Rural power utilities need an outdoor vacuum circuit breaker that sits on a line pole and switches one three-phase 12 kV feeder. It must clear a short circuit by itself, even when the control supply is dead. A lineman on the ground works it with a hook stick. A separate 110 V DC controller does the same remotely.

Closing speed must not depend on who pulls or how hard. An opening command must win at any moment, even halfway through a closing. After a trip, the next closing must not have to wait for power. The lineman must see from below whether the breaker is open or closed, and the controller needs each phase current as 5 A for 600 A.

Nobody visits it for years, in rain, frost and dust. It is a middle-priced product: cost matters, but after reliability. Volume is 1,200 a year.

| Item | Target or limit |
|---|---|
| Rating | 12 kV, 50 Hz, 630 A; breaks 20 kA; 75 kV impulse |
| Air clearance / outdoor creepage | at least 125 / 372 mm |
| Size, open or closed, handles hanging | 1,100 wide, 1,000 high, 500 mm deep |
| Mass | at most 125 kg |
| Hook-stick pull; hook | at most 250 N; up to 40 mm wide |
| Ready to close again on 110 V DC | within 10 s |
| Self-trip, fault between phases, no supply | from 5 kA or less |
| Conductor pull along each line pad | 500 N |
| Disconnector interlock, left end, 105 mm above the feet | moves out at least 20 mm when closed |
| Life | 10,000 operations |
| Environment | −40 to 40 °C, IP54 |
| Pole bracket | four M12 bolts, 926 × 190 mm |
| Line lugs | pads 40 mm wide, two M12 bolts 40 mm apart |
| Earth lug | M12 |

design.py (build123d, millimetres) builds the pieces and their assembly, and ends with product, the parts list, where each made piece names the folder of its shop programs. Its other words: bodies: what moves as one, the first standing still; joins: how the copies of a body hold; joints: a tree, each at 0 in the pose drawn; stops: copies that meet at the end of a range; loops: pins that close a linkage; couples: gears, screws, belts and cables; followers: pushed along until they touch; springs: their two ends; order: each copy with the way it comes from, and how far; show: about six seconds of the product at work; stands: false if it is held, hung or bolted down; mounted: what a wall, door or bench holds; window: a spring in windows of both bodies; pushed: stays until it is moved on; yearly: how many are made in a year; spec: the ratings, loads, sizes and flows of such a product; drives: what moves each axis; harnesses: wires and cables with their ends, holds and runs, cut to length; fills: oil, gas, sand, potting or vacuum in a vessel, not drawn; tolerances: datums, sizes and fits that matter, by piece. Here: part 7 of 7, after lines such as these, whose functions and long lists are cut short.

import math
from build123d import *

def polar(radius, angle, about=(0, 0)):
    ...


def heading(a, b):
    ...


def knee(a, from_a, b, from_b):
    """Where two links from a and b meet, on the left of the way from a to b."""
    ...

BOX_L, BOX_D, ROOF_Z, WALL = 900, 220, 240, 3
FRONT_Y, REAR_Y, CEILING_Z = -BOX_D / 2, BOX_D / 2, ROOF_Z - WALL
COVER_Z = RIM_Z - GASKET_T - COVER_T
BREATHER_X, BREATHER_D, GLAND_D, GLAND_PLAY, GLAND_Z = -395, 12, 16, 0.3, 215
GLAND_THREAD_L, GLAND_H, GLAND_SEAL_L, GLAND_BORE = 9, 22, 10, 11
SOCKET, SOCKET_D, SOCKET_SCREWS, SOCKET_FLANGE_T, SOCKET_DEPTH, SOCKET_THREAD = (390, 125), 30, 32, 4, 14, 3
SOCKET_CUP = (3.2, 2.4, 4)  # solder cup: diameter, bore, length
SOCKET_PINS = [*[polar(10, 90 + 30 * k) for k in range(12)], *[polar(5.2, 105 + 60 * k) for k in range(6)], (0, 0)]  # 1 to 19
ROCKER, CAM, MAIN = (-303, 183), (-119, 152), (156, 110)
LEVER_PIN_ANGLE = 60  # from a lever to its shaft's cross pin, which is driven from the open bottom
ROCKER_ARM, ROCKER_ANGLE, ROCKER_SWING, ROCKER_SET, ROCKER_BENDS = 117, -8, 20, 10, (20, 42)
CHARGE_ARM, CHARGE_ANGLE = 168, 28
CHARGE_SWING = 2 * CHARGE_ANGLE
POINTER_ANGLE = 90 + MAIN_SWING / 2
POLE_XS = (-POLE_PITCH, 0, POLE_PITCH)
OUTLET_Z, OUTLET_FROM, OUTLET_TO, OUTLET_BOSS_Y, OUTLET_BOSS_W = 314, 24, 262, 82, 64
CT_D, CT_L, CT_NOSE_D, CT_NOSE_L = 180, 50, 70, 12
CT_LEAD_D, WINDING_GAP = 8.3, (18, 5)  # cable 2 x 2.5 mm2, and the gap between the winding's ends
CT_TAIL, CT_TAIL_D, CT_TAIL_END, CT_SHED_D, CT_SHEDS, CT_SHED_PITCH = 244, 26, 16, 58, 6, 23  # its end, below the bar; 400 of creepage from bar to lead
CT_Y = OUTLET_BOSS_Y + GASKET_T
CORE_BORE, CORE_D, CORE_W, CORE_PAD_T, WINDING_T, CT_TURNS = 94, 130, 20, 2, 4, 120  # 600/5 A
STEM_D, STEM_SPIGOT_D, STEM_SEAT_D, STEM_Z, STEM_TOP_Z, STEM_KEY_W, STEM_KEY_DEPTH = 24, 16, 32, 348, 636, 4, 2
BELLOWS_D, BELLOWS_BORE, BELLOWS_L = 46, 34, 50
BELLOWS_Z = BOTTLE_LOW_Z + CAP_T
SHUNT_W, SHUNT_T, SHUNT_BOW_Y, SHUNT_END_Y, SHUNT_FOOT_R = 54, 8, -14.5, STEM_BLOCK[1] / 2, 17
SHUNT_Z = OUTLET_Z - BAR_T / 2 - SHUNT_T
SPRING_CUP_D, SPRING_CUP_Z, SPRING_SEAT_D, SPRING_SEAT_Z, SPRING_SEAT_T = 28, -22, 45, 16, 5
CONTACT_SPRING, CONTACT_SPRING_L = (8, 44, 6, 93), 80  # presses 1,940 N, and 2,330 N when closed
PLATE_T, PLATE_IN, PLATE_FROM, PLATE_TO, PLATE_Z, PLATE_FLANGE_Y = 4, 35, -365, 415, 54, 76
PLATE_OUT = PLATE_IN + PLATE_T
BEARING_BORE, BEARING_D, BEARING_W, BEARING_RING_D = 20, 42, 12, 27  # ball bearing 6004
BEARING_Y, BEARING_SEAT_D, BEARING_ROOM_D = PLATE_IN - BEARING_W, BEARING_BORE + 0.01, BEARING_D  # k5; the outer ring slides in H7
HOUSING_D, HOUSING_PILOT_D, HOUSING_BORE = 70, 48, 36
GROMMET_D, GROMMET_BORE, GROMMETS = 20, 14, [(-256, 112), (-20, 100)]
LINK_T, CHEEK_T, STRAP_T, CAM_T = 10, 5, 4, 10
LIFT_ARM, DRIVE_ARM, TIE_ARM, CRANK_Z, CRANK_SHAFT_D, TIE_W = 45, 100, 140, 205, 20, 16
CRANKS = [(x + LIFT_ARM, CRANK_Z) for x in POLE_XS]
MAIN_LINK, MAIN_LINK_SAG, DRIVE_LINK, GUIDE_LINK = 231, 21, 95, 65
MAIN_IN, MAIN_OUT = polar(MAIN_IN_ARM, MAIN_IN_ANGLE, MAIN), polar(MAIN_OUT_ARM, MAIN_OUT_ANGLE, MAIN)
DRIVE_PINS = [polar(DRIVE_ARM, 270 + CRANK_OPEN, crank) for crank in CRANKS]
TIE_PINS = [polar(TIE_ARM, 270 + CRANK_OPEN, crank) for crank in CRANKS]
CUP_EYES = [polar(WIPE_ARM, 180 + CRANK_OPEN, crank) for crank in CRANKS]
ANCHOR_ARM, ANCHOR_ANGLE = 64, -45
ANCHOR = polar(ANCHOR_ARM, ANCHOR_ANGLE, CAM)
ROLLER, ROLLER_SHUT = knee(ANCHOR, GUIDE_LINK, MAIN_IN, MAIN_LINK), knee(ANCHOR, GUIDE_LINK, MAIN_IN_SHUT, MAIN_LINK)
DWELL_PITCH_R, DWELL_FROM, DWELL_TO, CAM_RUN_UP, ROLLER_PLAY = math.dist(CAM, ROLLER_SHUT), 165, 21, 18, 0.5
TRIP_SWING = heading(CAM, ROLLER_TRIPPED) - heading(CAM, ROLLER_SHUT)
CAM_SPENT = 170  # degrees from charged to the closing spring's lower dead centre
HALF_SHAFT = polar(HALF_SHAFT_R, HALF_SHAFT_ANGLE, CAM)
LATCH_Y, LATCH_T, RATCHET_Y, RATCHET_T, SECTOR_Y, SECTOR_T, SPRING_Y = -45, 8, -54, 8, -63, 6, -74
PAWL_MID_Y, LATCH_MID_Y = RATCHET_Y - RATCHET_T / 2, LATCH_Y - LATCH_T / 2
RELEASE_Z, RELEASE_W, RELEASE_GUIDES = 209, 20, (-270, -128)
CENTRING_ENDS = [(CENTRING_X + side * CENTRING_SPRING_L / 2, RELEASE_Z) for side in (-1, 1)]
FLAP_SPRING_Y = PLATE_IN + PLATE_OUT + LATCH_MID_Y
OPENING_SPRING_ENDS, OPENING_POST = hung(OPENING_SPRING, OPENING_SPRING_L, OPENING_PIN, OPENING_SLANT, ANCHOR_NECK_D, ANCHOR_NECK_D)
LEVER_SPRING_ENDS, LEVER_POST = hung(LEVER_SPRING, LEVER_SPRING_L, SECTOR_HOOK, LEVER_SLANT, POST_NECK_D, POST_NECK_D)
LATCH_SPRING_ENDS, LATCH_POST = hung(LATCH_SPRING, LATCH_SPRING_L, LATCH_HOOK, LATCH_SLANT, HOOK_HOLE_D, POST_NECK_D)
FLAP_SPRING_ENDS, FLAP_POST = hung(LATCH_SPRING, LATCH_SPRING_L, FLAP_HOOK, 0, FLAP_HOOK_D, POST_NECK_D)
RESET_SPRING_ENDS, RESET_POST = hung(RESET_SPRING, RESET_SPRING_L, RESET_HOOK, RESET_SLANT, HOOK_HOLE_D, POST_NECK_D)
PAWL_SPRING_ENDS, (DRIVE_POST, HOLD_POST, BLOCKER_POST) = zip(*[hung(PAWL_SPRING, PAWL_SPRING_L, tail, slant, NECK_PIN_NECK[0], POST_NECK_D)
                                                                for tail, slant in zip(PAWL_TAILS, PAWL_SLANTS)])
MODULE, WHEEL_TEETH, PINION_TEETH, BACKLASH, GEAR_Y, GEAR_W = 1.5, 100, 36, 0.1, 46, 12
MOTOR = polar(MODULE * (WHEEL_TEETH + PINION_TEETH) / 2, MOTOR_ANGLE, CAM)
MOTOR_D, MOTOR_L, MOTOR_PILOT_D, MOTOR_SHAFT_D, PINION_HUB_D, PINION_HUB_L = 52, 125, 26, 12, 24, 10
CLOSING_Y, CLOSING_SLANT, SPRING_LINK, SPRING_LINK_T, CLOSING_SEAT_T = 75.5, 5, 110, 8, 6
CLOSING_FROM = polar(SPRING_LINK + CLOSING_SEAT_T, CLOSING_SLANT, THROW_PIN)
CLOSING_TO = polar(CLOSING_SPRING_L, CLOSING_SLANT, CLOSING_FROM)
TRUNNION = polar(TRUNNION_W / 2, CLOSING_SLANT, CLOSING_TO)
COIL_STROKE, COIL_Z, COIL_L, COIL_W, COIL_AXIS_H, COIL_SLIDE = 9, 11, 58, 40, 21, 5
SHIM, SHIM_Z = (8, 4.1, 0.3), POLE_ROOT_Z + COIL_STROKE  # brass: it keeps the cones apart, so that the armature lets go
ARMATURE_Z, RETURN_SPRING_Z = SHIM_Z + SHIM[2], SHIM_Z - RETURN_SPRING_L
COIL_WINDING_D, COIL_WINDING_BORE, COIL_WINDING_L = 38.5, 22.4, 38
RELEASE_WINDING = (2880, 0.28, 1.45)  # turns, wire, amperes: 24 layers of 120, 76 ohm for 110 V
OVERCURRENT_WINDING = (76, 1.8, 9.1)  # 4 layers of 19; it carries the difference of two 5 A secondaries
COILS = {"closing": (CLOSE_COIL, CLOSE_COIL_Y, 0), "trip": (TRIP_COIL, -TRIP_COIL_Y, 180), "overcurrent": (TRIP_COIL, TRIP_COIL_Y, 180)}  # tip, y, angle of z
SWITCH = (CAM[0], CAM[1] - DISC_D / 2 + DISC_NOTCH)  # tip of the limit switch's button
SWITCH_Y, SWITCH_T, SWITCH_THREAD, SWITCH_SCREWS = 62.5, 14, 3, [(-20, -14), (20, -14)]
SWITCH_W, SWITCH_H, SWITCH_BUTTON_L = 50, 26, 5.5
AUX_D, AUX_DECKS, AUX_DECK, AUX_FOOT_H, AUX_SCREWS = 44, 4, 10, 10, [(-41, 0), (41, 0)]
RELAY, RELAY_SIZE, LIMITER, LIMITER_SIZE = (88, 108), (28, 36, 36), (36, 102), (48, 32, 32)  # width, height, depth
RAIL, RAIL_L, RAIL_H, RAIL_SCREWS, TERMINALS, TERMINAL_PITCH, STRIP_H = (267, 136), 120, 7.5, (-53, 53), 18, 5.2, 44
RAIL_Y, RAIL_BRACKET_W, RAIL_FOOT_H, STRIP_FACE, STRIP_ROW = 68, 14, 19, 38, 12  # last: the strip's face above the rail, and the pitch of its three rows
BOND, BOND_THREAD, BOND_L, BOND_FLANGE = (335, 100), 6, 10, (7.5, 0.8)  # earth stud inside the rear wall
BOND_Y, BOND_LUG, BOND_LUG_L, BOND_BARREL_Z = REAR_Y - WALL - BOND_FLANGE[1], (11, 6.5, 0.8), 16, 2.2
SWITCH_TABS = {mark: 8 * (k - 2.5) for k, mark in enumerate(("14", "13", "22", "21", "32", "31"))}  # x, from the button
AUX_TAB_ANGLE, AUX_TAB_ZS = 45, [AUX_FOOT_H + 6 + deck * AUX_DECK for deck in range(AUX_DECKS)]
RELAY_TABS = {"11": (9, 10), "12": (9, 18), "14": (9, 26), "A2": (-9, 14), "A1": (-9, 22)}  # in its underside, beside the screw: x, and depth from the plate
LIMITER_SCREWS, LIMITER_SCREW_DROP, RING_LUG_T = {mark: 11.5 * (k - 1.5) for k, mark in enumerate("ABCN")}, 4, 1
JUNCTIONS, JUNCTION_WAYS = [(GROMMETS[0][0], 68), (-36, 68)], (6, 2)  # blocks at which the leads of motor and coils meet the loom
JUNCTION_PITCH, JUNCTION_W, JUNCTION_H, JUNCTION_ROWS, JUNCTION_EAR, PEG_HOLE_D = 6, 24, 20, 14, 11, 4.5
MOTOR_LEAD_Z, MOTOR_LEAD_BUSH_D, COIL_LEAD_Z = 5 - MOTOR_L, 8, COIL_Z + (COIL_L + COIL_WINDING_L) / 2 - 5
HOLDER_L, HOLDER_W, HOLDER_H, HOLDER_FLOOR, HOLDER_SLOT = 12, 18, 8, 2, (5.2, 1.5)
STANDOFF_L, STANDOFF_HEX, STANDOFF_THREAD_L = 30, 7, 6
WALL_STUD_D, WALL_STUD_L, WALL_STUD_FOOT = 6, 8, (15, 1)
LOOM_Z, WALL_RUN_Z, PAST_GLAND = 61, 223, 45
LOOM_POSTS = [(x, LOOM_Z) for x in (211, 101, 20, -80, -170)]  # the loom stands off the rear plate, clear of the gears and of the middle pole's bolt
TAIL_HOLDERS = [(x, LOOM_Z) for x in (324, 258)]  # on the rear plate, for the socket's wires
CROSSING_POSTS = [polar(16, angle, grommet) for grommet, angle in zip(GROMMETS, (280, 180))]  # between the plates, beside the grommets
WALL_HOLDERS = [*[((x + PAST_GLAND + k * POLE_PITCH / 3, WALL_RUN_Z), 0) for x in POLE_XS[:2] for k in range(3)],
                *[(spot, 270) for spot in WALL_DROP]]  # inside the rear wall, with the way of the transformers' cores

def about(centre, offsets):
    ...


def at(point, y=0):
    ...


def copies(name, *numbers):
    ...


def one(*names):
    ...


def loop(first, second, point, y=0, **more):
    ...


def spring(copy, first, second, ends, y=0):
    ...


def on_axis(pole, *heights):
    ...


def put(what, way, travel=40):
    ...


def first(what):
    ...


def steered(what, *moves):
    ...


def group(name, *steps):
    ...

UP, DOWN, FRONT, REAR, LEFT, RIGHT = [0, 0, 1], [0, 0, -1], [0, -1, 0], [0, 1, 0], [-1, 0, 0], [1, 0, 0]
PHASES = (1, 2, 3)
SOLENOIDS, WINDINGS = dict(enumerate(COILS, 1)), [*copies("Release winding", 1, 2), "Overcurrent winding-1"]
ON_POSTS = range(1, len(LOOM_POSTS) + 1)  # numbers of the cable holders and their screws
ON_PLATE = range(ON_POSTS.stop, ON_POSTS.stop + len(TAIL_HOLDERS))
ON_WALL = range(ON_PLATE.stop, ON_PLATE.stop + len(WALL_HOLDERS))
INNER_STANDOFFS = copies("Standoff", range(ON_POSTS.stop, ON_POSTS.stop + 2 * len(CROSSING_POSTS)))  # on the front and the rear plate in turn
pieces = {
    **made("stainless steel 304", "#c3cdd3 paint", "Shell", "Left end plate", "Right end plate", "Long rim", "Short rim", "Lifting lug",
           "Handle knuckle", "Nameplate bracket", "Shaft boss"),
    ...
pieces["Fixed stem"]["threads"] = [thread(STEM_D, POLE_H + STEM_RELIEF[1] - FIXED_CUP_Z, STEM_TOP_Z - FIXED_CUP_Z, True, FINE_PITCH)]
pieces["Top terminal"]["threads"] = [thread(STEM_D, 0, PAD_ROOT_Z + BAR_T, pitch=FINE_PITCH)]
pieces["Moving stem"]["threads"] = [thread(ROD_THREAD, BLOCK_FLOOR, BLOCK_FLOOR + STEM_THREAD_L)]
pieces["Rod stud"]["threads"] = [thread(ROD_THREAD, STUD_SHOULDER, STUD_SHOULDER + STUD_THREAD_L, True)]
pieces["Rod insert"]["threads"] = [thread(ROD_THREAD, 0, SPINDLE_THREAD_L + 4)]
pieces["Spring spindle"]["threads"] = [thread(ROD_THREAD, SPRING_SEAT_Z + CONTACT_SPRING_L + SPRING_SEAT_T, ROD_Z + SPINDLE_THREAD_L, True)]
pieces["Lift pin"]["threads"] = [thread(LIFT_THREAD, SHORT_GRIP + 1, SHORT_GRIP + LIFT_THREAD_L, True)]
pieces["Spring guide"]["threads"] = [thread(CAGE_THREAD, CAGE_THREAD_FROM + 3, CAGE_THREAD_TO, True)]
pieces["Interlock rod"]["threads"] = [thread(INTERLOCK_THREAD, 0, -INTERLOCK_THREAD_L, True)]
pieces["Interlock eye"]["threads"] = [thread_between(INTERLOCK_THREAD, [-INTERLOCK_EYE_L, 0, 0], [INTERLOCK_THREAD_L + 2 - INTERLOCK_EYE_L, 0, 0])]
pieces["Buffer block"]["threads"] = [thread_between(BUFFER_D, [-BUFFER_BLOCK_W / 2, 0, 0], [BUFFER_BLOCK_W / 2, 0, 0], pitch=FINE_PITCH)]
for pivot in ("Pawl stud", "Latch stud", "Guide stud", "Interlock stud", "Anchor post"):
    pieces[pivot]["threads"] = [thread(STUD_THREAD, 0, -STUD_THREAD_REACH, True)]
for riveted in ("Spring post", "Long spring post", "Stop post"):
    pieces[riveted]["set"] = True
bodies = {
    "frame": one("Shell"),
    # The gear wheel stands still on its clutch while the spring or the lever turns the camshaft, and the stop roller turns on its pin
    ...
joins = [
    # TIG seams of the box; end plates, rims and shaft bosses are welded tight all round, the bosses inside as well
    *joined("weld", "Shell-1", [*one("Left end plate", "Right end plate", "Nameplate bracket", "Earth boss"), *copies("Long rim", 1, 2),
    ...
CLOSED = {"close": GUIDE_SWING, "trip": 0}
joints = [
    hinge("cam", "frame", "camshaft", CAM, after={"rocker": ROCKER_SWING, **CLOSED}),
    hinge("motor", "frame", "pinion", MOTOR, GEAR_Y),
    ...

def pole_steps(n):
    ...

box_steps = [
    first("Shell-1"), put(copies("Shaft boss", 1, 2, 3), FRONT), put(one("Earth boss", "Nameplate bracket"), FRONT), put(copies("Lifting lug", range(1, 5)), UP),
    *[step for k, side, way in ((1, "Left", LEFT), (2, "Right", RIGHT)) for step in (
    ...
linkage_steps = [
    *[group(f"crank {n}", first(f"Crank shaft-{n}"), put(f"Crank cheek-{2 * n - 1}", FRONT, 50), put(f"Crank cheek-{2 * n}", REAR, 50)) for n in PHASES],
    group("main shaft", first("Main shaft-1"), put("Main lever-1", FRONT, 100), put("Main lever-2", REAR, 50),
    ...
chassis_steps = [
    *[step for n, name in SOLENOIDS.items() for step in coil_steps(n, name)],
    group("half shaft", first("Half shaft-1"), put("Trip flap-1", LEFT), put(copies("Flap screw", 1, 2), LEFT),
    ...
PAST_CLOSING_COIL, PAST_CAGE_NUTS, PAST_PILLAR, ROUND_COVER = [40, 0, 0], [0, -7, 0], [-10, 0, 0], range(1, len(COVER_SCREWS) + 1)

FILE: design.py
final_steps = [
    *[put(f"@pole {n}", UP, 70) for n in PHASES], put(copies("Pole washer", range(1, 7)), DOWN), put(copies("Pole bolt", range(1, 7)), DOWN),
    put("@mechanism", DOWN, 250),
    *[step for name in ("Pole washer", "Pole bolt") for step in (
        put(copies(name, 7, 8, 9, 12), DOWN, 240), steered(f"{name}-10", [0, 0, -30], PAST_CLOSING_COIL, [0, 0, -210]),
        steered(f"{name}-11", [0, 0, -25], PAST_CAGE_NUTS, [0, 0, -215]))],
    *[steered(f"Lift pin-{n}", [0, -72, 0], *aside, [0, 0, -190]) for n, aside in zip(PHASES, ([PAST_PILLAR], [PAST_CLOSING_COIL], []))],
    *[steered(f"{name}-{n}", [0, 32, 0], *[PAST_PILLAR] * (n == 1), [0, 0, -190]) for name in ("Lift washer", "Lift nut") for n in PHASES],
    *[steered(what, [0, -28, 0], [80, 0, 0], [0, 0, -210]) for what in ("Pawl spring-3", "@closing interlock")], put("Stud clip-6", LEFT, 16),
    *[step for k in (1, 2, 3) for step in (
        group(f"bush {k}", first(f"Shaft bush-{k}"), put(f"Shaft seal-{k}", FRONT), put(f"Bush O-ring-{k}", REAR)), put(f"@bush {k}", FRONT))],
    put("Dial-1", FRONT), steered("Charging spacer-1", [0, 0, -40], [-15, 10, 0], [0, 0, -130]),
    put(one("Rocker shaft", "Charging shaft", "Pointer shaft"), FRONT, 110),
    put("Hub pin-1", at(polar(-1, ROCKER_ANGLE + LEVER_PIN_ANGLE))), put("Cross pin-3", at(polar(-1, CHARGE_ANGLE + LEVER_PIN_ANGLE))),
    put("Pointer pin-1", at(polar(-1, POINTER_ANGLE))), put(copies("Bush washer", range(1, 10)), FRONT), put(copies("Bush screw", range(1, 10)), FRONT),
    group("rocker", first("Rocker-1"), put(one("Open tag", "Close tag"), FRONT), put(copies("Tag rivet", range(1, 5)), FRONT)),
    group("lever", first("Charging lever-1"), put("Charge tag-1", FRONT), put(copies("Tag rivet", 5, 6), FRONT)),
    put("@rocker", FRONT), put("@lever", FRONT), *[put(copies(name, 1, 2), FRONT) for name in ("Lever washer", "Lever lock washer", "Lever nut")],
    *[put(name, FRONT) for name in one("Pointer", "Pointer washer", "Pointer screw")], put("Interlock rod-1", LEFT, 160),
    put("Control socket-1", REAR), *[put(copies(name, range(1, 5)), REAR) for name in ("Socket washer", "Socket screw")],
    *[put(name, FRONT, 15) for name in one("Bonding lug", "Bonding lock washer", "Bonding nut")],
    group("cover", first("Bottom cover-1"), put("Breather vent-1", DOWN), put("Breather nut-1", UP), put("Cover gasket-1", UP),
          put(copies("Gasket stop", ROUND_COVER), UP)),
    put("@cover", DOWN, 60), put(copies("Cover washer", ROUND_COVER), DOWN), put(copies("Cover screw", ROUND_COVER), DOWN),
]


def toleranced(datums, *features):
    return {"general": "ISO 2768-mK", "datums": datums, "features": list(features)}


def fit(point, size, ra, **more):
    return {"at": point, "size": size, "ra": ra, **more}


def plate_tolerances(side, *own_bushes):
    """Datums: the inner face, then the pilots of the camshaft's and the main shaft's housings."""
    inner, middle = side * PLATE_IN, side * (PLATE_IN + PLATE_T / 2)
    return toleranced([at((0, CRANK_Z), inner), at(CAM, middle), at(MAIN, middle)],
                      *[fit(at(spot, middle), "H8", 3.2, position=0.1) for spot in (CAM, MAIN)],
                      *[fit(at(spot, middle), "H7", 1.6, position=0.1) for spot in (*CRANKS, HALF_SHAFT, TRUNNION, *own_bushes)])


def shaft_tolerances():
    """Both ground bearing seats are the datum axis."""
    seats = [[BEARING_SEAT_D / 2, 0, side * (PLATE_IN - BEARING_W / 2)] for side in (-1, 1)]
    return toleranced(seats, *[fit(seat, "js6", 0.4) for seat in seats])


HOUSING_SEAT = [BEARING_ROOM_D / 2, 0, BEARING_W / 2]
tolerances = {
    "Front plate": plate_tolerances(-1, ROCKER),
    "Rear plate": plate_tolerances(1),
    "Bearing housing": toleranced([[(HOUSING_D + HOUSING_PILOT_D) / 4, HOUSING_D / 8, 0], [HOUSING_PILOT_D / 2, 0, -PLATE_T / 2]],
                                  fit(HOUSING_SEAT, "H7", 1.6, position=0.05)),
    "Camshaft": shaft_tolerances(),
    "Main shaft": shaft_tolerances(),
}


def tripped(swing):
    """The trip latch swung so far, with the poles open."""
    anchor = polar(ANCHOR_ARM, ANCHOR_ANGLE + swing, CAM)
    return {"trip": swing, "close": heading(ANCHOR, ROLLER) + swing - heading(anchor, knee(anchor, GUIDE_LINK, MAIN_IN, MAIN_LINK))}


def closing_stroke(cam):
    moves = (({"cam": cam + CAM_RUN_UP}, 0.1), ({"cam": cam + 126, **CLOSED}, 0.4), ({"cam": cam + CAM_SPENT}, 0.1))
    return [{"move": move, "seconds": seconds, "steady": True} for move, seconds in moves]


resetting = [{"move": tripped(TRIP_SWING * part), "seconds": 0.1, "steady": True} for part in (0.75, 0.5, 0.25, 0)]

# ---------------------------------------------------------------- wiring
# Every wire is stranded, insulated for 600 V and -40 C, and has a sleeve with its terminal's number at each end.
CONTROL, CURRENT, PIGTAIL = "1.5 mm2", "2.5 mm2", "0.75 mm2"  # control circuits; the transformers' circuits; leads of the motor and the DC coils
WIRE_DS = {PIGTAIL: 2.33, CONTROL: 2.99, CURRENT: 3.66}
MOTOR_A, COIL_A, SIGNAL_A, PHASE_A, DIFFERENCE_A = 0.6, RELEASE_WINDING[2], 0.1, 630 / CT_TURNS, OVERCURRENT_WINDING[2]
NETS = {  # size, colour, amperes
    "MOTOR+": (CONTROL, "red", MOTOR_A), "MOTOR_RUN": (CONTROL, "red", MOTOR_A), "MOTOR-": (CONTROL, "blue", MOTOR_A),
    "CLOSE+": (CONTROL, "orange", COIL_A), "CLOSE_ONCE": (CONTROL, "orange", COIL_A), "CLOSE_IF_OPEN": (CONTROL, "orange", COIL_A),
    "CLOSE_COIL": (CONTROL, "orange", COIL_A), "CLOSE-": (CONTROL, "blue", COIL_A), "ANTI_PUMP": (CONTROL, "orange", SIGNAL_A),
    "TRIP+": (CONTROL, "violet", COIL_A), "TRIP-": (CONTROL, "blue", COIL_A),
    **{net: (CONTROL, "white", SIGNAL_A) for net in ("CLOSED_1", "CLOSED_2", "CHARGED_1", "CHARGED_2")},
    "CT_A": (CURRENT, "brown", PHASE_A), "CT_B": (CURRENT, "brown", PHASE_A), "CT_C": (CURRENT, "brown", PHASE_A),
    "CT_DIFF": (CURRENT, "grey", DIFFERENCE_A), "CT_STAR": (CURRENT, "black", PHASE_A), "PE": (CURRENT, "green-yellow", 0),
}
STRIP_NETS = dict(enumerate(["MOTOR+", "MOTOR-", "CLOSE+", "CLOSE-", "TRIP+", "TRIP-", "CLOSED_1", "CLOSED_2", "CHARGED_1", "CHARGED_2",
                             "CT_A", "CT_DIFF", "CT_B", "CT_STAR", "CT_C", "CT_DIFF", "CT_STAR", "PE"], 1))
SOCKET_PIN_OF = {**{n: n for n in (*range(1, 12), 13, 14, 15, 17)}, 18: 19}  # by terminal; earth is the middle pin, which makes first
CT_TERMINALS = {1: (11, 12), 2: (13, 14), 3: (16, 15)}  # by pole, of S1 and S2
STRIP_Z, SOCKET_ROW_Y, MIDDLE_ROW_Y, LOOM_ROW_Y = RAIL[1] - RAIL_H - STRIP_FACE, RAIL_Y - STRIP_ROW, RAIL_Y, RAIL_Y + STRIP_ROW
LOOM_SEAT_Y, TAIL_SEAT_Y, WALL_SEAT_Y = PLATE_OUT + STANDOFF_L + HOLDER_H, PLATE_OUT + HOLDER_H, REAR_Y - WALL - WALL_STUD_L - HOLDER_H
JUNCTION_Y, JUNCTION_BLOCKS = PLATE_OUT + JUNCTION_H, one("Long terminal block", "Short terminal block")
PAIR_PITCH, SPAN_SLACK = 6.6, 0.3  # between pairs that share a holder; between two ties
DRIP_LOOP, DRIP_LOOP_R = (REAR_Y + 98, GLAND_Z + 22), 35  # (y, z): a transformer's cable dips below its gland, and sheds the rain there


def wire(net, start, end, size=None, amps=None, colour=None):
    usual_size, usual_colour, usual_amps = NETS[net]
    return [net, start, end, f"{size or usual_size} {colour or usual_colour}", amps or usual_amps]


def bundle_r(control=0, current=0, pigtail=0):
    """The radius of so many wires of each size, tied together."""
    return 0.6 * math.sqrt(control * WIRE_DS[CONTROL]**2 + current * WIRE_DS[CURRENT]**2 + pigtail * WIRE_DS[PIGTAIL]**2)


def wire_end(copy, by, pins, out, row=RIGHT, **more):
    middle = [sum(axis) / len(pins) for axis in zip(*pins.values())]
    return {"on": copy, "by": by, "at": middle, "out": out, "row": row, "pins": {str(mark): point for mark, point in pins.items()}, **more}


def tie(copy, point, way, **more):
    return {"tie": copy, "at": point, "along": way, **more}


def breakout(point, way):
    return {"at": point, "along": way}


def run(*via, **more):
    return {"via": list(via), **more}


def spans(holds, *names):
    """A straight stretch from hold to hold."""
    return [names[0], *[item for a, b in zip(names, names[1:]) for item in (round(math.dist(holds[a]["at"], holds[b]["at"]) + SPAN_SLACK, 1), b)]]


def terminal_x(number):
    return RAIL[0] + (number - (TERMINALS + 1) / 2) * TERMINAL_PITCH


def on_strip(row_y, numbers, **more):
    return wire_end("Terminal strip-1", "ferrule", {n: [terminal_x(n), row_y, STRIP_Z] for n in numbers}, DOWN, **more)


def on_junction(k, row, numbers):
    """Row 1 is the upper one, for the leads; -1 is the loom's. The ways count from the left."""
    (x, z), middle = JUNCTIONS[k], (JUNCTION_WAYS[k] + 1) / 2
    return wire_end(JUNCTION_BLOCKS[k], "ferrule", {n: [x + (n - middle) * JUNCTION_PITCH, JUNCTION_Y, z + row * JUNCTION_ROWS / 2] for n in numbers}, REAR)


def on_auxiliary(side):
    """The lower tabs of the decks in use, on the right (side 1) or left. The third deck is spare; the wires part in the middle of all four."""
    angle = 270 + side * AUX_TAB_ANGLE
    tabs = {deck: at(polar(AUX_D / 2, angle, MAIN), PLATE_OUT + z) for deck, z in enumerate(AUX_TAB_ZS, 1) if deck != 3}
    middle = at(polar(AUX_D / 2, angle, MAIN), PLATE_OUT + sum(AUX_TAB_ZS) / AUX_DECKS)
    return wire_end("Auxiliary switch-1", "spade 6.3", tabs, at(polar(1, angle)), REAR, at=middle)


def coil_leads(n, lean=0):
    """They leave the winding downward, or leaning toward the front."""
    tip, y, angle = COILS[SOLENOIDS[n]]
    (x, z), (out_y, out_z) = polar(COIL_LEAD_Z, angle, tip), polar(1, 270 - lean)
    return {"on": WINDINGS[n - 1], "by": "lead", "at": [x, *polar(COIL_WINDING_D / 2, 270 - lean, (y, z))], "out": [0, out_y, out_z], "row": RIGHT}

def mechanism_loom():
    """Made on a board, and tied on while the mechanism is on the bench. Its receptacles are insulated and lock on their tabs."""
    def trunk(x, control, current):
        return [x, LOOM_SEAT_Y + bundle_r(control, current), LOOM_Z]

    def on_limit_switch(*marks):
        tabs = {mark: [SWITCH[0] + SWITCH_TABS[mark], SWITCH_Y + SWITCH_T / 2, SWITCH[1] - SWITCH_BUTTON_L - SWITCH_H] for mark in marks}
        return wire_end("Limit switch-1", "spade 4.8", tabs, DOWN)

    relay_tabs = {mark: [RELAY[0] + x, PLATE_OUT + depth, RELAY[1] - RELAY_SIZE[1] / 2] for mark, (x, depth) in RELAY_TABS.items()}
    limiter_screws = {mark: [LIMITER[0] + x, PLATE_OUT + LIMITER_SIZE[2], LIMITER[1] - LIMITER_SCREW_DROP] for mark, x in LIMITER_SCREWS.items()}
    holds = {
        **{f"t{n}": tie(f"Cable holder-{n}", trunk(x, *count), LEFT)
           for n, (x, _), count in zip(ON_POSTS, LOOM_POSTS, ((12, 6), (13, 6), (8, 2), (8, 2), (4, 2)))},
        "b1": breakout(trunk(terminal_x(3), 5, 6), LEFT), "b2": breakout(trunk(MAIN[0] + 38, 14, 6), LEFT),
        "b3": breakout(trunk((RELAY[0] + LIMITER[0]) / 2, 8, 6), LEFT), "b4": breakout(trunk(JUNCTIONS[1][0] + 26, 8, 2), LEFT),
        "b5": breakout(trunk(SWITCH[0] + 8, 4, 2), LEFT), "b6": breakout(trunk(JUNCTIONS[0][0] + 36, 4, 2), LEFT),
    }
    return {
        "name": "Mechanism loom", "after": "Holder screw-1",
        "ends": {
            "x1a": on_strip(LOOM_ROW_Y, range(1, 6)), "x1b": on_strip(LOOM_ROW_Y, range(6, 11)), "x1c": on_strip(LOOM_ROW_Y, (*range(11, 16), 17)),
            "x1m": on_strip(MIDDLE_ROW_Y, (3, 4)), "x2": on_junction(0, -1, range(1, 7)), "x3": on_junction(1, -1, (1, 2)),
            "aux_in": on_auxiliary(1), "aux_out": on_auxiliary(-1),
            "limit_nc": on_limit_switch("22", "21", "32", "31"), "limit_no": on_limit_switch("14", "13"),
            "relay": wire_end("Anti-pump relay-1", "spade 4.8", relay_tabs, DOWN),
            "limiter": wire_end("Voltage limiter-1", "ring M4", limiter_screws, DOWN, REAR),
        },
        "holds": holds,
        "runs": [
            run(*spans(holds, "b1", "t1", "b2", "t2", "b3", "t3", "b4", "t4", "b5", "t5", "b6"), cover="ties"),
            run("b1", 70, "x1c"), run("b1", 41, "x1b"), run("t1", 39, "x1a"), run("t1", 44, "x1m"), run("b2", 38, "aux_in"), run("t2", 46, "aux_out"),
            run("b3", 49, "relay"), run("b3", 42, "limiter"), run("b4", 37, "x3"), run("t4", 41, "limit_nc"), run("b5", 36, "limit_no"), run("b6", 46, "x2"),
        ],
        "wires": [
            wire("MOTOR+", "x1a.1", "limit_no.13"), wire("MOTOR_RUN", "limit_no.14", "x2.1"), wire("MOTOR-", "x1a.2", "x2.2"),
            wire("CLOSE+", "x1a.3", "relay.11"), wire("CLOSE_ONCE", "relay.12", "aux_in.1"), wire("CLOSE_IF_OPEN", "aux_out.1", "limit_nc.21"),
            wire("CLOSE_COIL", "limit_nc.22", "x3.1"), wire("CLOSE-", "x1a.4", "x3.2"),
            wire("CLOSE+", "x1m.3", "aux_in.2", amps=SIGNAL_A), wire("CLOSE-", "x1m.4", "relay.A2", amps=SIGNAL_A),
            *[wire("ANTI_PUMP", "aux_out.2", f"relay.{mark}") for mark in ("A1", "14")],  # in a twin-wire receptacle for 2 x 1.5 mm2
            wire("TRIP+", "x1a.5", "x2.3"), wire("TRIP-", "x1b.6", "x2.4"),
            wire("CLOSED_1", "x1b.7", "aux_in.4"), wire("CLOSED_2", "x1b.8", "aux_out.4"),
            wire("CHARGED_1", "x1b.9", "limit_nc.31"), wire("CHARGED_2", "x1b.10", "limit_nc.32"),
            wire("CT_A", "x1c.11", "limiter.A"), wire("CT_B", "x1c.13", "limiter.B"), wire("CT_C", "x1c.15", "limiter.C"),
            wire("CT_STAR", "x1c.17", "limiter.N", amps=2 * PHASE_A),
            wire("CT_DIFF", "x1c.12", "x2.5"), wire("CT_STAR", "x1c.14", "x2.6", amps=DIFFERENCE_A),
        ],
    }


def unit_leads(name, end, k, ways, nets, size, lane, on_post, lengths, led=()):
    """The two leads that a motor or coil comes with, in a sleeve. They cross between the plates, tied to the standoffs there, pass the rear
    grommet, and loop back into their terminal block. lane is their place in the grommet, on_post their place about the standoffs."""
    (eye,), (tied,), block = about(GROMMETS[k], [lane]), about(CROSSING_POSTS[k], [on_post]), on_junction(k, 1, ways)
    sides = [side for side in (-1, 1) if side > 0 or end["at"][1] < 0]
    holds = {f"t{n}": tie(INNER_STANDOFFS[2 * k + (side > 0)], at(tied, side * (PLATE_IN - STANDOFF_L + 7)), REAR) for n, side in enumerate(sides, 1)}
    loop_r = (eye[1] - block["at"][2]) / 2
    loop = [at(eye, PLATE_OUT), at(eye, JUNCTION_Y), [(eye[0] + 2 * block["at"][0]) / 3, JUNCTION_Y + 5 + loop_r, eye[1] - loop_r]]
    return {
        "name": name, "after": "Block screw-1", "ends": {"unit": end, "block": block}, "holds": holds,
        "runs": [run("unit", lengths[0], *[at(eye, y) for y in led], *spans(holds, *holds), lengths[1], *loop, "block", cover="sleeve")],
        "wires": [wire(net, f"unit.{n}", f"block.{way}", size, NETS[nets[0]][2]) for n, (net, way) in enumerate(zip(nets, ways), 1)],
    }


def transformer_lead(n, to_wall, round_corner, to_strip):
    """The cable is cast into its transformer's tail, and gripped by its gland. Behind the gland the jacket ends, and the cores run on unbroken,
    twisted. They are tied along the wall before the mechanism goes in, and go into the strip once that is bolted up."""
    x, tail_y, bar_z, mouth_y = POLE_XS[n - 1], CT_Y + CT_L / 2, ROOF_Z + OUTLET_Z, REAR_Y + GLAND_H
    root_z, tip_z, lane = bar_z - CORE_D / 2 - WINDING_T, bar_z - CT_TAIL, (2 - n) * PAIR_PITCH
    half_cast = (root_z - tip_z - 5) / 2  # it is held taut while the resin sets
    loop = [[x, *polar(DRIP_LOOP_R, angle, DRIP_LOOP)] for angle in (90, 0, -90)]
    grips = {**{f"tail{k}": {"by": f"Transformer body-{n}", "at": [x, tail_y, root_z - k * half_cast], "along": DOWN} for k in (1, 2)},
             "gland": {"by": f"Cable gland-{n}", "at": [x, mouth_y - GLAND_SEAL_L / 2, GLAND_Z], "along": FRONT}}
    lanes = {0: lane - PAIR_PITCH / 2, 270: lane}  # two pairs lie side by side under the roof, three on the way down
    ties = {f"t{k}": tie(f"Cable holder-{number}", at(polar(lanes[angle], angle + 90, spot), WALL_SEAT_Y - WIRE_DS[CURRENT]), at(polar(1, angle)))
            for k, (number, (spot, angle)) in enumerate(zip(ON_WALL, WALL_HOLDERS), 1) if spot[0] > x}
    *on_wall, upper, lower = ties
    along_wall = [to_wall, *spans(ties, *on_wall), round_corner] if on_wall else [to_wall]
    under_strip = [terminal_x(TERMINALS + 1), MIDDLE_ROW_Y, LOOM_Z - lane]
    cores = list(zip(("S1", "S2"), ("brown", "black"), CT_TERMINALS[n]))
    return {
        "name": f"Transformer lead {n}", "after": "Pole bolt-6", "holds": {**grips, **ties},
        "ends": {"winding": {"on": f"Transformer winding-{n}", "by": "lead", "at": [x, tail_y, root_z], "out": DOWN},
                 "cores": {"by": "strip", "at": [x, REAR_Y - GLAND_THREAD_L - 4, GLAND_Z], "along": FRONT},
                 "x1": on_strip(MIDDLE_ROW_Y, CT_TERMINALS[n], after="Lift nut-3")},
        "runs": [run("winding", half_cast, "tail1", half_cast, "tail2", 305, *loop, "gland", 30, "cores"),
                 run("cores", *along_wall, *spans(ties, upper, lower), to_strip, under_strip, "x1", cover="twisted")],
        "cables": [{"kind": "2x2.5 outdoor PUR cable", "d": CT_LEAD_D, "from": "winding", "to": "cores",
                    "cores": [[STRIP_NETS[number], mark, mark, colour, PHASE_A] for mark, colour, number in cores]}],
        "wires": [wire(STRIP_NETS[number], f"cores.{mark}", f"x1.{number}", amps=PHASE_A, colour=colour) for mark, colour, number in cores],
    }


def socket_tail():
    """Soldered to the socket on the bench, with a shrink sleeve over each cup; its ferrules go in through the socket's hole."""
    cups = {pin: at(about(SOCKET, SOCKET_PINS)[pin - 1], REAR_Y - SOCKET_DEPTH - SOCKET_CUP[2]) for pin in SOCKET_PIN_OF.values()}
    groups = {"x1a": range(1, 6), "x1b": range(6, 11), "x1c": (11, 13, 14, 15), "x1d": (17, 18)}
    holds = {**{f"t{k}": tie(f"Cable holder-{n}", at(spot, TAIL_SEAT_Y + r), LEFT)
                for k, (n, spot, r) in enumerate(zip(ON_PLATE, TAIL_HOLDERS, (bundle_r(10, 6), bundle_r(5))), 1)},
             "b1": breakout([terminal_x(13), TAIL_SEAT_Y + bundle_r(10), LOOM_Z], LEFT)}
    return {
        "name": "Socket tail", "after": "Control socket-1", "holds": holds,
        "ends": {"socket": wire_end("Control socket-1", "solder", cups, FRONT), **{name: on_strip(SOCKET_ROW_Y, numbers) for name, numbers in groups.items()}},
        "runs": [run("socket", 122, *spans(holds, "t1", "b1", "t2"), cover="ties"),
                 run("t1", 35, "x1d"), run("t1", 53, "x1c"), run("b1", 41, "x1b"), run("t2", 40, "x1a")],
        "wires": [wire(STRIP_NETS[n], f"socket.{SOCKET_PIN_OF[n]}", f"{name}.{n}") for name, numbers in groups.items() for n in numbers],
    }


def bonding_wire():
    """The stud is masked when the box is painted."""
    barrel = at(polar(BOND_LUG_L, 270, BOND), BOND_Y - BOND_BARREL_Z)
    return {
        "name": "Bonding wire", "after": "Bonding lug-1",
        "ends": {"stud": {"on": "Bonding stud-1", "drawn": "Bonding lug-1", "by": "ring M6", "at": barrel, "out": DOWN},
                 "x1": on_strip(LOOM_ROW_Y, [TERMINALS])},
        "runs": [run("stud", 62, "x1")],
        "wires": [wire("PE", "stud.1", f"x1.{TERMINALS}")],
    }


MOTOR_LEADS = {"on": "Gear motor case-1", "by": "lead", "at": at(polar(MOTOR_D / 2, 180, MOTOR), PLATE_IN + MOTOR_LEAD_Z), "out": LEFT, "row": UP}
harnesses = [
    transformer_lead(1, 55, 126, 135), transformer_lead(2, 54, 114, 113), transformer_lead(3, 54, None, 92),
    unit_leads("Motor leads", MOTOR_LEADS, 0, (1, 2), ("MOTOR_RUN", "MOTOR-"), PIGTAIL, (-4, -1), (-5.4, 3.6), (90, 106), (-60, -PLATE_OUT)),
    unit_leads("Trip coil leads", coil_leads(2), 0, (3, 4), ("TRIP+", "TRIP-"), PIGTAIL, (-1, 3.8), (-0.6, 6.4), (52, 110)),
    unit_leads("Overcurrent coil leads", coil_leads(3, 45), 0, (5, 6), ("CT_DIFF", "CT_STAR"), CURRENT, (2.7, -1), (6, 4.6), (62, 115)),
    unit_leads("Closing coil leads", coil_leads(1), 1, (1, 2), ("CLOSE_COIL", "CLOSE-"), PIGTAIL, (-3, 0), (6.7, 0), (72, 96), (-PLATE_OUT,)),
    mechanism_loom(), socket_tail(), bonding_wire(),
]

product = {
    "name": "outdoor pole-mounted vacuum circuit breaker",
    "yearly": 1200,
    "pieces": pieces,
    "bodies": bodies,
    "joins": joins,
    "joints": joints,
    "loops": [
        loop("trunnion", "frame", TRUNNION, PLATE_IN),
        loop("release bar", "rocker", (ROCKER[0], RELEASE_Z), RATCHET_Y - STRAP_T / 2, type="slot", along=UP),
        loop("main link", "main shaft", MAIN_IN),
        loop("drive links", "crank 2", DRIVE_PINS[1]),
        *[loop("tie bar", f"crank {n}", TIE_PINS[n - 1]) for n in (1, 3)],
        *[loop(f"cup {n}", f"crank {n}", CUP_EYES[n - 1], type="slot", along=RIGHT) for n in PHASES],
        loop("interlock", "crank 1", DRIVE_PINS[0], type="slot", along=UP),
    ],
    "couples": [{"follows": "motor", "drive": "cam", "ratio": -WHEEL_TEETH / PINION_TEETH, "between": one("Pinion", "Gear wheel")}],
    "followers": [
        {"joint": "close", "between": one("Cam roller", "Cam"), "pushed": True},  # the opening spring keeps the rollers on the cams
        {"joint": "close latch", "between": one("Close latch", "Close pin", "Push rod", "Stop post"), "toward": -1},
        {"joint": "half shaft", "between": [*one("Trip flap", "Trip pin"), *copies("Push rod", 2, 3), "Stop post-2"], "toward": -1},
        {"joint": "closing interlock", "between": ["Closing interlock-1", "Lift pin-2", "Release bar-1"], "toward": 1},
        {"joint": "drive pawl", "between": one("Pawl", "Ratchet wheel"), "toward": -1},
        {"joint": "holding pawl", "between": ["Pawl-2", "Ratchet wheel-1"], "toward": -1},
        *[{"joint": f"wipe {n}", "between": copies("Contact", n, n + 3), "toward": -1} for n in PHASES],
        {"joint": "buffer", "between": one("Buffer plunger", "Tie bar"), "toward": 1},
        {"joint": "limit switch", "between": one("Limit switch button", "Crank disc"), "toward": -1},
    ],
    "stops": [
        *[{"joint": "charge", "at": end, "between": one("Charging sector", "Anchor post")} for end in (0, CHARGE_SWING)],
        *[{"joint": "rocker", "at": end, "between": one("Release bar", "Guide stud")} for end in (-ROCKER_SWING, ROCKER_SWING)],
        {"joint": "close latch", "at": 0, "between": one("Close latch", "Stop post")},
        {"joint": "half shaft", "at": 0, "between": ["Trip flap-1", "Stop post-2"]},
        {"joint": "trip", "at": TRIP_SWING, "between": one("Tie bar", "Buffer body")},
        {"joint": "close", "at": 0, "between": one("Tie bar", "Buffer body")},
        *[{"joint": f"{name} coil", "at": end, "between": [f"{piece}-{n}", f"Pole piece-{n}"]}
          for n, name in SOLENOIDS.items() for piece, end in (("Rod clip", 0), ("Residual shim", COIL_STROKE))],
    ],
    "springs": [
        spring("Closing spring-1", "spring rod", "trunnion", (CLOSING_FROM, CLOSING_TO), CLOSING_Y),
        spring("Opening spring-1", "main shaft", "frame", OPENING_SPRING_ENDS, SPRING_Y),
        spring("Lever spring-1", "charging lever", "frame", LEVER_SPRING_ENDS, SPRING_Y),
        {**spring("Centring spring-1", "frame", "release bar", CENTRING_ENDS, RATCHET_Y - STRAP_T / 2), "window": True},
        spring("Latch spring-1", "close latch", "frame", LATCH_SPRING_ENDS, LATCH_MID_Y),
        spring("Latch spring-2", "half shaft", "frame", FLAP_SPRING_ENDS, FLAP_SPRING_Y),
        spring("Reset spring-1", "trip latch", "frame", RESET_SPRING_ENDS),
        spring("Pawl spring-1", "drive pawl", "charging lever", PAWL_SPRING_ENDS[0], LATCH_MID_Y),
        spring("Pawl spring-2", "holding pawl", "frame", PAWL_SPRING_ENDS[1], LATCH_MID_Y),
        spring("Pawl spring-3", "closing interlock", "frame", PAWL_SPRING_ENDS[2], LATCH_MID_Y),
        *[spring(f"Return spring-{n}", "frame", f"{name} armature", [polar(z, angle, tip) for z in (RETURN_SPRING_Z, SHIM_Z)], y)
          for n, (name, (tip, y, angle)) in enumerate(COILS.items(), 1)],
        *[spring(f"Contact spring-{n}", f"cup {n}", f"moving contact {n}", on_axis(n, SPRING_SEAT_Z, SPRING_SEAT_Z + CONTACT_SPRING_L)) for n in PHASES],
        # Bellows and shunt flex with the stroke; air pressure on the bellows draws each contact shut with 125 N
        *[spring(f"Bellows-{n}", "frame", f"moving contact {n}", on_axis(n, BELLOWS_Z, BELLOWS_Z + BELLOWS_L)) for n in PHASES],
        *[spring(f"Shunt-{n}", "frame", f"moving contact {n}", on_axis(n, SHUNT_Z + SHUNT_T, STEM_Z), SHUNT_END_Y) for n in PHASES],
    ],
    "drives": [
        # 15 N m at 11 rpm through 36:100 at 96 %
        {"joint": "cam", "by": one("Gear motor case", "Gear motor shaft"), "rated": 40, "peak": 60, "speed": 24, "brake": False},
        # 4,200 ampere-turns. Where its rod strikes, a coil pushes 77 N; 62 N at 85 % of its voltage, 47 N at 70 %.
        # The overcurrent coil trips from about 2.5 kA in the line, and has those ampere-turns at 3.8 kA.
        # The greased half shaft takes about 33 N; the close latch 20 N, or 31 N with the motor's gears wound up against it.
        *[{"joint": f"{name} coil", "by": [WINDINGS[n - 1], f"Armature-{n}"], "rated": 60, "peak": 110, "speed": 600, "brake": False}
          for n, name in SOLENOIDS.items()],
    ],
    "fills": [{"in": f"Envelope-{n}", "of": "vacuum", "litres": 0.45} for n in PHASES],
    "stands": False,
    "mounted": one("Left end plate", "Right end plate"),
    "order": [*box_steps, *[step for n in PHASES for step in pole_steps(n)], *linkage_steps, *chassis_steps, *final_steps],
    "show": [
        # The right ring frees the spring, and the cams close the poles.
        {"move": {"rocker": ROCKER_SWING}, "seconds": 0.4},
        *closing_stroke(0),
        {"move": {"rocker": 0}, "seconds": 0.3},
        # One stroke of the lever, then the motor, charges the spring again.
        {"move": {"charge": 8}, "seconds": 0.1},
        {"move": {"charge": CHARGE_SWING, "cam": CAM_SPENT + CHARGE_SWING - 8}, "seconds": 0.5},
        {"move": {"charge": 0}, "seconds": 0.4},
        {"move": {"cam": 360}, "seconds": 0.5},
        # The left ring trips; the latch then resets.
        {"move": {"rocker": -ROCKER_SWING}, "seconds": 0.4},
        {"move": tripped(TRIP_SWING), "seconds": 0.4},
        *resetting,
        {"move": {"rocker": 0}, "seconds": 0.3},
        # It recloses by its coil, the releases trip it, and the motor charges it.
        {"move": {"closing coil": COIL_STROKE}, "seconds": 0.1},
        *closing_stroke(360),
        {"move": {"closing coil": 0}, "seconds": 0.1},
        {"move": {"trip coil": COIL_STROKE, "overcurrent coil": COIL_STROKE}, "seconds": 0.2},
        {"move": tripped(TRIP_SWING), "seconds": 0.3},
        {"move": {"cam": 720}, "seconds": 0.5},
        *resetting,
        {"move": {"trip coil": 0, "overcurrent coil": 0}, "seconds": 0.1},
    ],
    # Supplies, all by the control socket and the terminal strip; the controller, which stands apart, fuses each DC circuit with 6 A at most:
    #   110 V DC 0.6 A, terminals 1 and 2: the limit switch's NO contact, which the crank disc holds shut until the spring is charged, charging motor
    #   110 V DC 1.5 A pulse, 3 and 4: the relay's break contact, auxiliary NC contact, a limit switch NC contact (shut when charged), closing coil.
    #     An auxiliary NO contact from 3 picks the relay up, and its make contact holds it while the command lasts: one command closes once.
    #     A trip halfway through a closing comes before the relay picks up, so the controller ends this pulse too within 1 s, before the spring is recharged
    #   110 V DC 1.5 A pulse, 5 and 6: trip coil, with no contact before it, so that it trips even halfway through a closing.
    #     The controller itself breaks this current, within 1 s
    #   dry contact, 7 and 8: auxiliary NO contact, position signal
    #   dry contact, 9 and 10: the limit switch's other NC contact, signal of the charged spring
    #   5 A AC from the three transformers, the third reversed. 11, 13 and 15 go out to the controller, and come back by two pins to the star
    #     point, 14 and 17; with the plug out, the voltage limiter shorts them to it. The outer phases' other ends, on 12 and 16, reach the star
    #     point through the overcurrent coil, which so trips on a short circuit with no supply and no controller
    #   earth, 18: rail and chassis, the bonding stud in the box, the control cable
    #   plug-in bridges: 12 to 16 in one shaft; 14 to 17 and 18 in the other, which is the one earth of the secondaries
    "harnesses": harnesses,
    "tolerances": tolerances,
    "spec": {
        "grams": 100000,
        "volts": 12000, "amps": 630, "hz": 50, "ka": 20, "bil_kv": 75, "watts_lost": 95, "cooling": "AN", "ip": "IP54",
        "use": "outdoor", "celsius": [-40, 40],
        "mates": [*[[f"{name}-{n}", "bar end 40"] for name in ("Top terminal", "Outlet bar") for n in PHASES],
                  ["Transformer body-1", "CT window 40"], ["Earth bolt-1", "stud M12"], ["DIN rail-1", "DIN rail"], ["Terminal strip-1", "DIN foot"],
                  ["Shell-1", "gland hole M16", [0, REAR_Y, GLAND_Z], REAR], ["Bottom cover-1", "gland hole M12", [BREATHER_X, 0, COVER_Z], DOWN]],
        "work": [{"drive": "close", "by": "spring", "out": "lift 2", "travel": 11}],
        "loads": [{"on": "Top terminal-2", "newtons": 500, "way": FRONT}, {"joint": "charge", "newtons": 250}, {"joint": "rocker", "newtons": 250}],
    },
}
